Mosaic makers and tilers need tile nippers: a one-handed tool that bites small pieces off glazed tile, china and stone. They shape mosaic pieces with it and trim tiles to fit round pipes. Some make several hundred bites a day, so weight and hand span matter as much as force. Broken china has rims and foot rings that must pass between the jaws.

To start a notch, the user holds the tool along the side of the tile and cuts square into the rim. The rim then runs on past the head of the tool.

When a tile cracks, the handles jump together, and neither fingers nor cutting edges may suffer. The tool lives in damp, gritty workshops and gets a wipe of oil at best. It need not insulate, and it mates with no other product.

| Target | Value |
|---|---|
| Yearly volume | 50,000 |
| Tile thickness | 4 to 8 mm |
| Jaw opening | at least 18 mm |
| Width of one bite | at least 12 mm |
| Force on the tile from a 300 N squeeze, 30 mm in from the handle ends | at least 1,200 N |
| Hardest squeeze, same place, no lasting bend | 400 N |
| Depth of a notch bite, tool along the rim | at least 3 mm |
| Span over the handles at the hand, on 8 mm tile | at most 80 mm |
| Gap between the handles under the fingers, closed | at least 15 mm |
| Effort to close the empty tool, at the handle ends | at most 5 N; reopens unaided |
| Edge life without regrinding | 20,000 bites |
| Length, closed | at most 230 mm |
| Mass | at most 300 g |
| Factory cost | about €6 |

**Design reasoning**

**How much lever the tile needs**

The brief wants 1,200 N on the tile from a 300 N squeeze, a gain of 4. A compound linkage would give more, but it adds levers and pivots, and €6 doesn't leave much for those. I first see whether one pivot will do.

The edges can't sit right at the pivot, because a boss and an open throat for the chips have to fit between. I put them 28.75 mm out. A gain of 4 then needs the hand 115 mm from the pivot, which makes a tool of about 175 mm. I take 140 mm and a closed length of 201 mm. The bite is 300 × 140 / 28.75 = 1,460 N. Going to the full 230 mm would raise the gain to nearly 6, but it adds mass and spreads the open handles, and the force isn't needed. One pivot it is.

Each half opens 21° from closed, which puts the edges 23.4 mm apart. On an 8 mm tile each half stands only 5° open, and the span over the grips at the hand is 68 mm.

At the hardest squeeze the edges carry 400 × 140 / 28.75 = 1,950 N. Hand and tile push each half the same way, so the pivot carries the sum, 2,350 N.

**Getting the head out of the tile's way**

The cheapest pair of halves would be two identical forgings, with the 15 mm edges centred on the lap plane. The edges would then end 7.5 mm above that plane, while the rivet head stands 8.15 mm above it. A rim running past the head would hit the rivet before the edges reached it, and notching would be impossible.

So I shift both jaws to one side. The edges run from 2.5 mm below the lap plane to 12.5 mm above it, 4.3 mm beyond the rivet head. The price is a second set of dies, because the rear jaw must climb from its lap side and the front jaw from its outer side. At 50,000 a year I accept that.

The two plates are 5.5 mm thick and lie one on the other. Left straight, the handles would be 5.5 mm out of line and the squeeze would twist the joint. A joggle behind the shank brings both tangs into the lap plane. The outer side steps down later than the lap side rises, so the neck stays about as thick as the plate.

**Edges that outlast glaze**

The quartz in tile and stone scratches even fully hard steel, so 20,000 bites call for tungsten carbide. Carbide is dear and brittle, so I use only a bought tip of 15 × 5 × 2.5 mm in each jaw, with a 75° wedge bevelled on both sides. It is silver-brazed into a two-faced step with a 0.1 mm gap. The bite presses it onto the floor of the step: 1,950 N over 2.5 × 15 mm is 52 MPa, and the braze is hardly sheared.

**When the tile lets go**

Brittle edges mustn't meet. A lug on each shank, centred 17 mm behind the pivot, reaches to the centre line, and the two land face to face with 3 mm still between the edges. With 400 N still on the handles the lugs take 400 × 140 / 17 = 3,300 N, about 190 MPa on the landing. The pivot then carries 3,300 − 400 = 2,900 N. Under the fingers the grips stay 21 mm apart. On opening, the same lugs meet the backs of the jaws and end the travel, so no extra piece is needed.

**Steel, rivet and spring**

The hand's pull works each handle hardest in the tang, about 54 mm from the pivot, where it is some 8.8 mm wide and 7 mm thick. With rounded edges its section modulus is about 76 mm³, so the stress is 400 × 86 / 76 = 450 MPa. Plain C45 at about 44 HRC yields at over 1,000 MPa, so alloy steel would be money wasted. The tang narrows toward its end, where the moment fades, and that saves mass.

The shoulder rivet is cold-headed 23MnB4. Its 7.9 mm shoulder runs in the front half's 8 mm bore and is 0.15 mm longer than that half is thick, so the joint stays free however hard the tail is set. The 6.55 mm tail is pressed into a 6.5 mm hole in the rear half and spun to a second head. A plain rivet through both halves would make the swing depend on the setting force.

On the stop the tail sees 2,900 / 33.7 = 86 MPa of shear. A centred bite acts 5 mm above the lap plane, so the moment there is 1,950 × 5 = 9,750 N·mm. If the tail took all of it, the bending would be 9,750 / 27.6 = 353 MPa. I expect about 500 MPa from the cold-worked steel.

For the return I use a torsion spring of 1.3 mm wire between the shanks. A compression spring there would have to close from 35 mm to 15 mm while its ends tilt, and it would need a seat on each shank. The torsion spring needs only a 1.7 mm hole in each, with its ends bent over outside. I estimate 0.9 N at the handle ends when open and 2.0 N when closed, before friction.

**Making fifty thousand**

A half cut from plate would start 16 or 18 mm thick and lose most of it, since the shank is 5.5 mm. Drop forging puts the metal where it is wanted. I part the dies on the lap plane, give the sides 5° of draft, round the edges to 1.5 mm, and let the dies form ramps, lugs, joggle and, on the front half, a shallow blank panel for a mark. Only the fits are machined: lap face, the front half's seat under the rivet head, jaw front, tip seat, lug nose and holes.

The grips are soft TPE sleeves, moulded round a steel core. A dipped coat would also serve, but it settles to its own thickness; a mould fixes the wall and the thin mouth. Since both tangs have the same shape, one mould serves both handles. The sleeve is 0.2 mm a side smaller than the tang, and the S-bend helps the adhesive hold it.

Assembly runs as follows:

1. Harden the machined halves, braze in the tips, cool slowly and blacken.
2. Oil the lap faces, lay the front half on the rear, press the rivet and spin its tail.
3. Grind both edges in line.
4. Fit the spring and bend its ends over.
5. Push the warm grips on with adhesive.

**Against the brief**

- Volume: forging, heading and moulding all suit 50,000.
- Tile of 4 to 8 mm: met with new edges. They stop 3 mm apart, so a 4 mm tile leaves only 1 mm of travel, and regrinding eats into that: 0.5 mm off each edge uses it up, so the lug noses must then be ground back too.
- Opening: met, 23.4 mm. At full opening the span over the grips is about 140 mm at the hand, too wide for a firm grip. Even 18 mm would make that about 116 mm. For a one-handed tool this stays open: users must try the reach, and if it's too much, the lugs must stop the jaws nearer 18 mm and the handles get shorter.
- Bite width: met, 15 mm.
- Bite force: met, 1,420 N fully open to 1,460 N closed.
- Hardest squeeze: to be tested. A single centred bite holds by the figures above. Daily centred 300 N bites put up to 265 MPa of bending on the tail, which its 0.2 mm root radius about doubles locally, and its fatigue life isn't worked out yet. A full squeeze on only the outer 3 mm of the edges puts 1,950 × 11 = 21,400 N·mm on the joint, or 775 MPa in the tail, more than the rivet can take alone, so the lap faces must share it. How much they take has to be calculated before release; if it's too little, the tail must be thicker. The shock on the lugs also needs trying.
- Notch bite: met, 4.3 mm.
- Hand span on 8 mm tile: met, 68 mm.
- Finger gap: met, 21 mm.
- Closing effort and return: to be tested; estimated at 0.9 to 2.0 N.
- Edge life: to be tested.
- Length: met, 201 mm.
- Mass: met, 260 g.
- Cost: not costed, so open until forgings, machining, tips and assembly are priced. The single pivot, plain steel, small carbide tips and shared grip serve it.

Other trade-offs remain. Brazing heat softens about 5 mm of jaw round each seat, to an estimated 22 to 25 HRC; the seat can bear that at the 52 MPa of a centred bite, but a notch bite loads its end harder and needs a test. The pivot has no seal, so grit gets in and it needs oil; its wear with only a wipe of it needs a trial. Blackening keeps rust off only while oiled, so a finish that also lasts dry in a damp workshop must still be chosen. There is no catch, so the tool lies open, 160 mm wide, in a drawer.

design.py (build123d, millimetres) builds the pieces and their assembly, and ends with product, the parts list, where each made piece names the folder of its shop programs. Its other words: bodies: what moves as one, the first standing still; joins: how the copies of a body hold; joints: a tree, each at 0 in the pose drawn; flexible: thin and springy; stops: copies that meet at the end of a range; springs: their two ends; order: each copy with the way it comes from, and how far; show: about six seconds of the product at work; set: formed after fitting; along: threaded on before the wire is fixed; yearly: how many are made in a year; spec: the ratings, loads, sizes and flows of such a product; turn: leaves its place by turning.

FILE: design.py
"""Tile nippers: two forged halves lapped on a shoulder rivet, with carbide tips, a torsion spring and soft grips."""
from functools import cache
from math import pi, radians, tan

from build123d import *


# Each half is drawn closed, outer side up: pivot at the origin, handle toward +x, lap face and die parting on z = 0.
half_open = 21  # each half stands so far from closed
draft_angle, edge_r, blend_r = 5, 1.5, 2
plate_t = 5.5
tang_t = 7
outline = [  # x, y, corner radius
    (-7, 15.5, 17), (-13, -13.5, 3.5), (-31.5, 0, 3), (-31, -25, 14.5),  # boss, throat, jaw
    (-3, -25, 24), (8.5, -10, 20), (11, 2.5, 3), (31, 4.5, 4), (34, 7, 4),  # back of the jaw, shank
    (50, 9, 50), (78, 17, 35), (98, 14.5, 100), (155, 12.5, 80), (169.5, 13.5, 2.9),  # tang, inner edge
    (169, 19.5, 2.9), (155, 19, 80), (98, 22.5, 100), (78, 25.5, 40), (49, 18, 50)]  # tang, outer edge
joggle_x, joggle_run, step_x = 31.5, 3, 33  # the outer side steps down later than the lap side rises, so the neck keeps its thickness
ramp_x, crest_x = -16, -26
jaw_h, chin_h = 12.5, 2.5  # the edges reach so far above and below the lap face
crown_r = 6  # the rear jaw's ramp rounds over into its pad
pad_y, cheek_angle, cheek_r = -15.5, 38, 20  # the back of each jaw slopes away from its pad; the rear one is rounded

lug_x, lug_w, lug_l, lug_r = 17, 7, 10, 2.5
lug_h, lug_back = 3.5, 2  # on the lap side and on the outer side
nose_stock = 0.8
panel_at, panel_l, panel_w, panel_depth, panel_angle = (16, 10.5), 23.5, 6, 0.5, 6
hook_at, hook_hole_d, hook_sink_d = (29, 7.5), 1.7, 3.6  # countersunk outside, for the bend of the wire

face_x = -30  # the flat front of each jaw
closed_gap = 3  # between the edges at the stop
tip_t, tip_h, tip_wedge, braze_gap = 2.5, 5, 75, 0.1
edge_x, seat_x, seat_y = face_x + tip_t / 2, face_x + tip_t + braze_gap, -closed_gap / 2 - tip_h - braze_gap

head_d, head_h, head_r, root_r = 10, 2.5, 0.8, 0.2
bore_d, bore_play, end_play = 8, 0.1, 0.15
tail_d, tail_tight, tail_lead = 6.5, 0.05, 0.5  # the knurled tail is pressed into the rear half
spun_d, spun_h = 9.5, 2  # its end is then spun to a second head
bore_mouth_d, tail_mouth_d = bore_d + 3 * root_r, tail_d + 2 * root_r  # chamfers that lead the rivet in and clear its radii

grip_x, grip_wall, grip_r, grip_draft = 35.5, 2, 4.3, 1.5
collar_l, collar_drop = 3, 0.7  # the grip thins toward its mouth
grip_stretch, vent_d, vent_y, vent_l = 0.2, 2, 16.5, 10  # it is tight on the tang, and the air leaves through its end

wire_d, coil_d, coil_x, coil_turns, coil_pitch = 1.3, 6.5, 40, 8, 1.35
leg_angle, leg_l, kink_r, hook_r = 33, 11, 15, 2.6
hook_drop = 2.6  # from the lap face to the leg
clinch_l, clinch_play = 3.5, 0.3  # each end passes through its shank and is bent over toward the jaws, free to turn
hook_reach = plate_t + clinch_play + wire_d / 2
preload = 38  # degrees that the spring is wound wider than it sits
coil_angle = 360 * coil_turns + 180 - 2 * leg_angle
hook = Vector(hook_at).rotate(Axis.Z, half_open) + (0, (hook_hole_d - wire_d) / 2)  # it bears on the outer wall of its hole

# Side views (x, z, corner radius) of what stands over the parting; a height of -blend_r leaves the lap face bare.
nose_x, end_x, under = -35, 175, 4
outer_handle = [(step_x, plate_t, blend_r), (step_x + plate_t - tang_t / 2, tang_t / 2, blend_r), (end_x, tang_t / 2, 0)]
lap_handle = [(joggle_x - joggle_run / 2, -blend_r, blend_r), (joggle_x + joggle_run, tang_t / 2, blend_r), (end_x, tang_t / 2, 0)]
front_outer = [(nose_x, jaw_h, 0), (crest_x, jaw_h, blend_r), (ramp_x, plate_t, blend_r), *outer_handle]
front_lap = [(nose_x, chin_h, 0), (crest_x + 2, chin_h, blend_r), (ramp_x, -blend_r, blend_r), *lap_handle]
rear_outer = [(nose_x, chin_h, 0), (crest_x, chin_h, crown_r), (ramp_x, plate_t, crown_r), *outer_handle]
rear_lap = [(nose_x, jaw_h, 0), (crest_x, jaw_h, crown_r), (ramp_x, -blend_r, blend_r), *lap_handle]


def rounded(corners):
    """A face through corners (x, y, radius), given anticlockwise."""
    with BuildSketch() as sketch:
        Polygon(*[c[:2] for c in corners], align=None)
        for x, y, r in corners:
            if r:
                fillet(sketch.vertices().sort_by_distance((x, y, 0))[0], r)
    return sketch.face()


@cache
def drafted():
    """The outline with draft, true to size on the parting."""
    plan = rounded(outline)
    with BuildPart() as part:
        with BuildSketch(Plane.XY.offset(-under)):
            add(plan)
            offset(amount=under * tan(radians(draft_angle)))
        extrude(amount=jaw_h + 2 * under, taper=draft_angle)
    return part.part


def relief(side_view, cheek_blend):
    """What one die forms: the drafted outline, cut to a side view, its edges rounded, the back of the jaw sloped."""
    prism, side = drafted(), rounded([(nose_x, -under, 0), (end_x, -under, 0), *side_view[::-1]])
    foot_y = pad_y - jaw_h / tan(radians(cheek_angle))
    cheek = rounded([(foot_y, 2 * jaw_h, 0), (foot_y, 0, 0), (pad_y, jaw_h, cheek_blend), (0, jaw_h, 0), (0, 2 * jaw_h, 0)])
    with BuildPart() as part:
        add(prism)
        with BuildSketch(Plane.XZ):
            add(side)
        extrude(amount=end_x, both=True, mode=Mode.INTERSECT)
        top = [edge for face in part.faces() if face.normal_at().Z > 0.2 for edge in face.edges()]
        fillet([edge for edge in top if top.count(edge) == 1], edge_r)
        with BuildSketch(Plane.YZ):
            add(cheek)
        extrude(amount=nose_x, mode=Mode.SUBTRACT)
        split(bisect_by=Plane.XY)
    return part.part


def lug(height):
    with BuildPart() as part:
        with BuildSketch(), Locations((lug_x, (lug_l - nose_stock) / 2)):
            RectangleRounded(lug_w, lug_l + nose_stock, lug_r)
        extrude(amount=height, taper=draft_angle)
        fillet(part.faces().sort_by(Axis.Z)[-1].edges(), edge_r)
    return part.part


def forging(outer, lap):
    """Both sides of a half, with its stop lug."""
    outer_side, lap_side = [relief(outer, blend_r), lug(lug_back)], [relief(lap, cheek_r), lug(lug_h)]
    with BuildPart() as part:
        add(lap_side)
        mirror(about=Plane.XY, mode=Mode.REPLACE)
        add(outer_side)
    return part.part


@cache
def front_forging():
    blank = forging(front_outer, front_lap)
    with BuildPart() as part:
        add(blank)
        with BuildSketch(Plane.XY.offset(plate_t)), Locations(panel_at):
            SlotOverall(panel_l, panel_w, rotation=panel_angle)
        extrude(amount=-panel_depth, taper=30, mode=Mode.SUBTRACT)
    return part.part


@cache
def rear_forging():
    return forging(rear_outer, rear_lap)


def machined(blank, pivot_d, outer_mouth_d):
    """The flat jaw face, the tip's seat, the stop's nose, and the two holes with their countersinks."""
    with BuildPart() as part:
        add(blank)
        split(bisect_by=Plane.YZ.offset(face_x))
        with BuildSketch():
            with Locations((seat_x, seat_y)):
                Rectangle(2 * tip_t, 2 * tip_h, align=(Align.MAX, Align.MIN))
            with Locations((lug_x, 0)):
                Rectangle(lug_w, 2 * nose_stock, align=(Align.CENTER, Align.MAX))
        extrude(amount=2 * jaw_h, both=True, mode=Mode.SUBTRACT)
        with Locations((0, 0, plate_t)):
            CounterSinkHole(pivot_d / 2, outer_mouth_d / 2, counter_sink_angle=90)
            with Locations(hook_at):
                CounterSinkHole(hook_hole_d / 2, hook_sink_d / 2, counter_sink_angle=90)
        with Locations(Rot(180, 0, 0)):  # on the lap side the mouth clears the radius at the root of the rivet's tail
            CounterSinkHole(pivot_d / 2, pivot_d / 2 + root_r, counter_sink_angle=90)
    return part.part


def make_front_half():
    return machined(front_forging(), bore_d, bore_mouth_d)


def make_rear_half():
    return machined(rear_forging(), tail_d, tail_mouth_d)


def make_tip():
    """A bought carbide blank, its edge on the z axis. Both sides are bevelled, so the bite presses it squarely on its seat."""
    side = tip_t / 2
    bevel = side / tan(radians(tip_wedge / 2))
    with BuildPart() as part:
        with BuildSketch():
            Polygon((0, 0), (-side, -bevel), (-side, -tip_h), (side, -tip_h), (side, -bevel), align=None)
        extrude(amount=jaw_h + chin_h)
    return part.part


def make_rivet(set_tail=True):
    """The shoulder stands on z = 0. Before it is set, the tail is longer and has a lead-in, with the same volume."""
    neck, shoulder, tail = plate_t + end_play, (bore_d - bore_play) / 2, (tail_d + tail_tight) / 2
    with BuildPart() as part:
        with BuildSketch(Plane.XZ) as section:
            Polygon((0, neck + head_h), (0, -plate_t), (tail, -plate_t), (tail, 0), (shoulder, 0), (shoulder, neck), (head_d / 2, neck), (head_d / 2, neck + head_h), align=None)
            fillet(section.vertices().group_by(Axis.Y)[-1].sort_by(Axis.X)[-1], head_r)
            fillet([section.vertices().sort_by_distance(root)[0] for root in ((shoulder, neck, 0), (tail, 0, 0))], root_r)
        revolve(axis=Axis.Z)
        with BuildSketch(Plane.XY.offset(-plate_t)):
            Circle(spun_d / 2 if set_tail else tail)
        extrude(amount=-spun_h if set_tail else -spun_h * (spun_d / 2 / tail) ** 2)
        end = part.edges().sort_by(Axis.Z)[0]
        if set_tail:
            fillet(end, head_r)
        else:
            chamfer(end, tail_lead)
    return part.part


@cache
def grip_skin():
    """The outside of a grip: the tang's outline grown by the wall, well rounded."""
    plan = rounded(outline)
    with BuildPart() as part:
        with BuildSketch():
            add(plan)
            offset(amount=grip_wall)
            split(bisect_by=Plane.YZ.offset(grip_x))
        extrude(amount=tang_t / 2 + grip_wall, taper=grip_draft)
        fillet(part.faces().sort_by(Axis.Z)[-1].edges().sort_by(Axis.X)[1:], grip_r)
        mouth = part.faces().sort_by(Axis.X)[0]
        chamfer(mouth.edges().sort_by(Axis.Z)[1:], collar_drop, collar_l, reference=mouth)
        mirror(about=Plane.XY)
    return part.part


@cache
def grip_core():
    """The room in a grip: the tang's shape, a little slimmer, and the vent at its end."""
    plan = rounded(outline)
    with BuildPart() as part:
        with BuildSketch():
            add(plan)
            offset(amount=-grip_stretch)
            split(bisect_by=Plane.YZ.offset(grip_x - 1))
        extrude(amount=tang_t / 2 - grip_stretch, taper=draft_angle)
        fillet(part.faces().sort_by(Axis.Z)[-1].edges().sort_by(Axis.X)[1:], edge_r - grip_stretch)
        mirror(about=Plane.XY)
        split(bisect_by=Plane.YZ.offset(grip_x))
        with BuildSketch(Plane.YZ.offset(end_x)), Locations((vent_y, 0)):
            Circle(vent_d / 2)
        extrude(amount=-vent_l)
    return part.part


def make_grip():
    skin, core = grip_skin(), grip_core()
    with BuildPart() as part:
        add(skin)
        add(core, mode=Mode.SUBTRACT)
    return part.part


def spring_lines(clinched=True):
    """The coil about the z axis, and the corners of the lower leg from the coil to its end, which is straight until it is clinched."""
    rise = coil_pitch * coil_angle / 360
    coil = Edge.make_helix(coil_pitch, rise, coil_d / 2, center=(0, 0, -rise / 2), lefthand=True).rotate(Axis.Z, 90 - leg_angle)
    foot = hook - (coil_x, 0)
    kink, top = coil @ 0 - Vector(leg_l, 0).rotate(Axis.Z, -leg_angle), foot + (0, 0, hook_reach)
    end = [top, top - (clinch_l, 0)] if clinched else [top + (0, 0, clinch_l - (2 - pi / 2) * hook_r)]
    return coil, [coil @ 0, kink, foot - (0, 0, hook_drop), *end]


def make_spring(clinched=True):
    coil, corners = spring_lines(clinched)
    section = Plane(corners[0], z_dir=corners[1] - corners[0])
    with BuildPart() as part:
        with BuildLine():
            FilletPolyline(*corners, radius=[kink_r] + [hook_r] * (len(corners) - 3))
        with BuildSketch(section):
            Circle(wire_d / 2)
        leg = sweep()
        with BuildSketch(section):
            Circle(wire_d / 2)
        arcs = 4 * coil_turns
        sweep(path=Wire([coil.trim(k / arcs, (k + 1) / arcs) for k in range(arcs)]), is_frenet=True)
        add(leg.rotate(Axis.X, 180))
    return part.part


lean = 0.75
pivot = Pos(0, 0, plate_t + spun_h + spun_d / 2 * tan(radians(lean))) * Rot(0, lean, 0)
front = pivot * Rot(0, 0, half_open)
rear = pivot * Rot(0, 0, -half_open) * Rot(180, 0, 0)

if __name__ == "__main__":
    tip, grip = make_tip(), make_grip()
    assembly = Compound(children=[
        rear * make_rear_half(),  # Rear half-1
        front * make_front_half(),  # Front half-1
        rear * Pos(edge_x, -closed_gap / 2, -jaw_h) * tip,  # Tip-1
        front * Pos(edge_x, -closed_gap / 2, -chin_h) * tip,  # Tip-2
        rear * grip,  # Grip-1
        front * grip,  # Grip-2
        pivot * make_rivet(),  # Rivet-1
        pivot * Pos(coil_x, 0, 0) * make_spring(),  # Spring-1
    ])

travel = 2 * half_open
at, along, up = list(pivot.position), list(pivot.x_axis.direction), list(pivot.z_axis.direction)
rear_hook, front_hook = (list((pivot * Pos(hook.X, side * hook.Y, side * hook_reach)).position) for side in (-1, 1))
product = {
    "name": "Tile nippers",
    "yearly": 50000,
    "pieces": {
        "Rear half": {"folder": "rear_half", "material": "steel C45", "finish": "blackened steel"},
        "Front half": {"folder": "front_half", "material": "steel C45", "finish": "blackened steel"},
        "Tip": {"bought": "tungsten carbide brazing tip 15 x 5 x 2.5, ground to 75 degrees", "material": "tungsten carbide", "grams": 2.3,
                "finish": "blackened steel"},
        "Grip": {"folder": "grip", "material": "TPE", "finish": "#e8281e plastic"},
        "Rivet": {"folder": "rivet", "material": "bolt steel 23MnB4", "finish": "blackened steel", "set": True},
        "Spring": {"folder": "spring", "material": "spring steel", "finish": "blackened steel", "flexible": True, "set": True},
    },
    "bodies": {"rear": ["Rear half-1", "Tip-1", "Grip-1", "Rivet-1", "Spring-1"],  # the spring hangs between both bodies
               "front": ["Front half-1", "Tip-2", "Grip-2"]},
    "joins": [
        ["Tip-1", "Rear half-1", "solder"], ["Tip-2", "Front half-1", "solder"],  # silver-brazed by local heat after hardening, and cooled slowly
        ["Grip-1", "Rear half-1", "glue"], ["Grip-2", "Front half-1", "glue"],
        ["Rivet-1", "Rear half-1", "press"], ["Rivet-1", "Rear half-1", "stake"]],
    "joints": [{"name": "squeeze", "type": "hinge", "on": "rear", "moves": "front", "at": at, "axis": [-v for v in up], "range": [0, travel]}],
    "stops": [
        {"joint": "squeeze", "at": 0, "between": ["Front half-1", "Rear half-1"]},  # open: the back of each jaw on the other half's lug
        {"joint": "squeeze", "at": travel, "between": ["Front half-1", "Rear half-1"]}],  # closed: lug on lug, the edges still apart
    "springs": [{"copy": "Spring-1", "from": ["rear", rear_hook], "to": ["front", front_hook]}],
    "order": [
        {"put": ["Rear half-1"]},
        {"put": ["Tip-1"], "from": [-1, 0, 0], "travel": 20},
        {"group": "front", "steps": [{"put": ["Front half-1"]}, {"put": ["Tip-2"], "from": [-1, 0, 0], "travel": 20}]},
        {"put": ["@front"], "from": up, "travel": 30},
        {"put": ["Rivet-1"], "from": up, "travel": 30},  # the joint is oiled, and both edges are then diamond-ground in line
        {"put": ["Spring-1"], "turn": {"at": at, "axis": along, "angle": -35}, "from": along, "travel": 30},  # sprung into both holes, then clinched
        {"put": ["Grip-1"], "along": "Rear half-1"},
        {"put": ["Grip-2"], "along": "Front half-1"}],
    "spec": {
        "size": [181, 160, spun_h + plate_t + jaw_h], "grams": 260,
        "loads": [{"joint": "squeeze", "newtons": 400}]},  # a hand's full force; a usual bite takes 300
    "show": [{"move": {"squeeze": to}, "seconds": 1.5} for to in (travel, 0, travel, 0)],
}
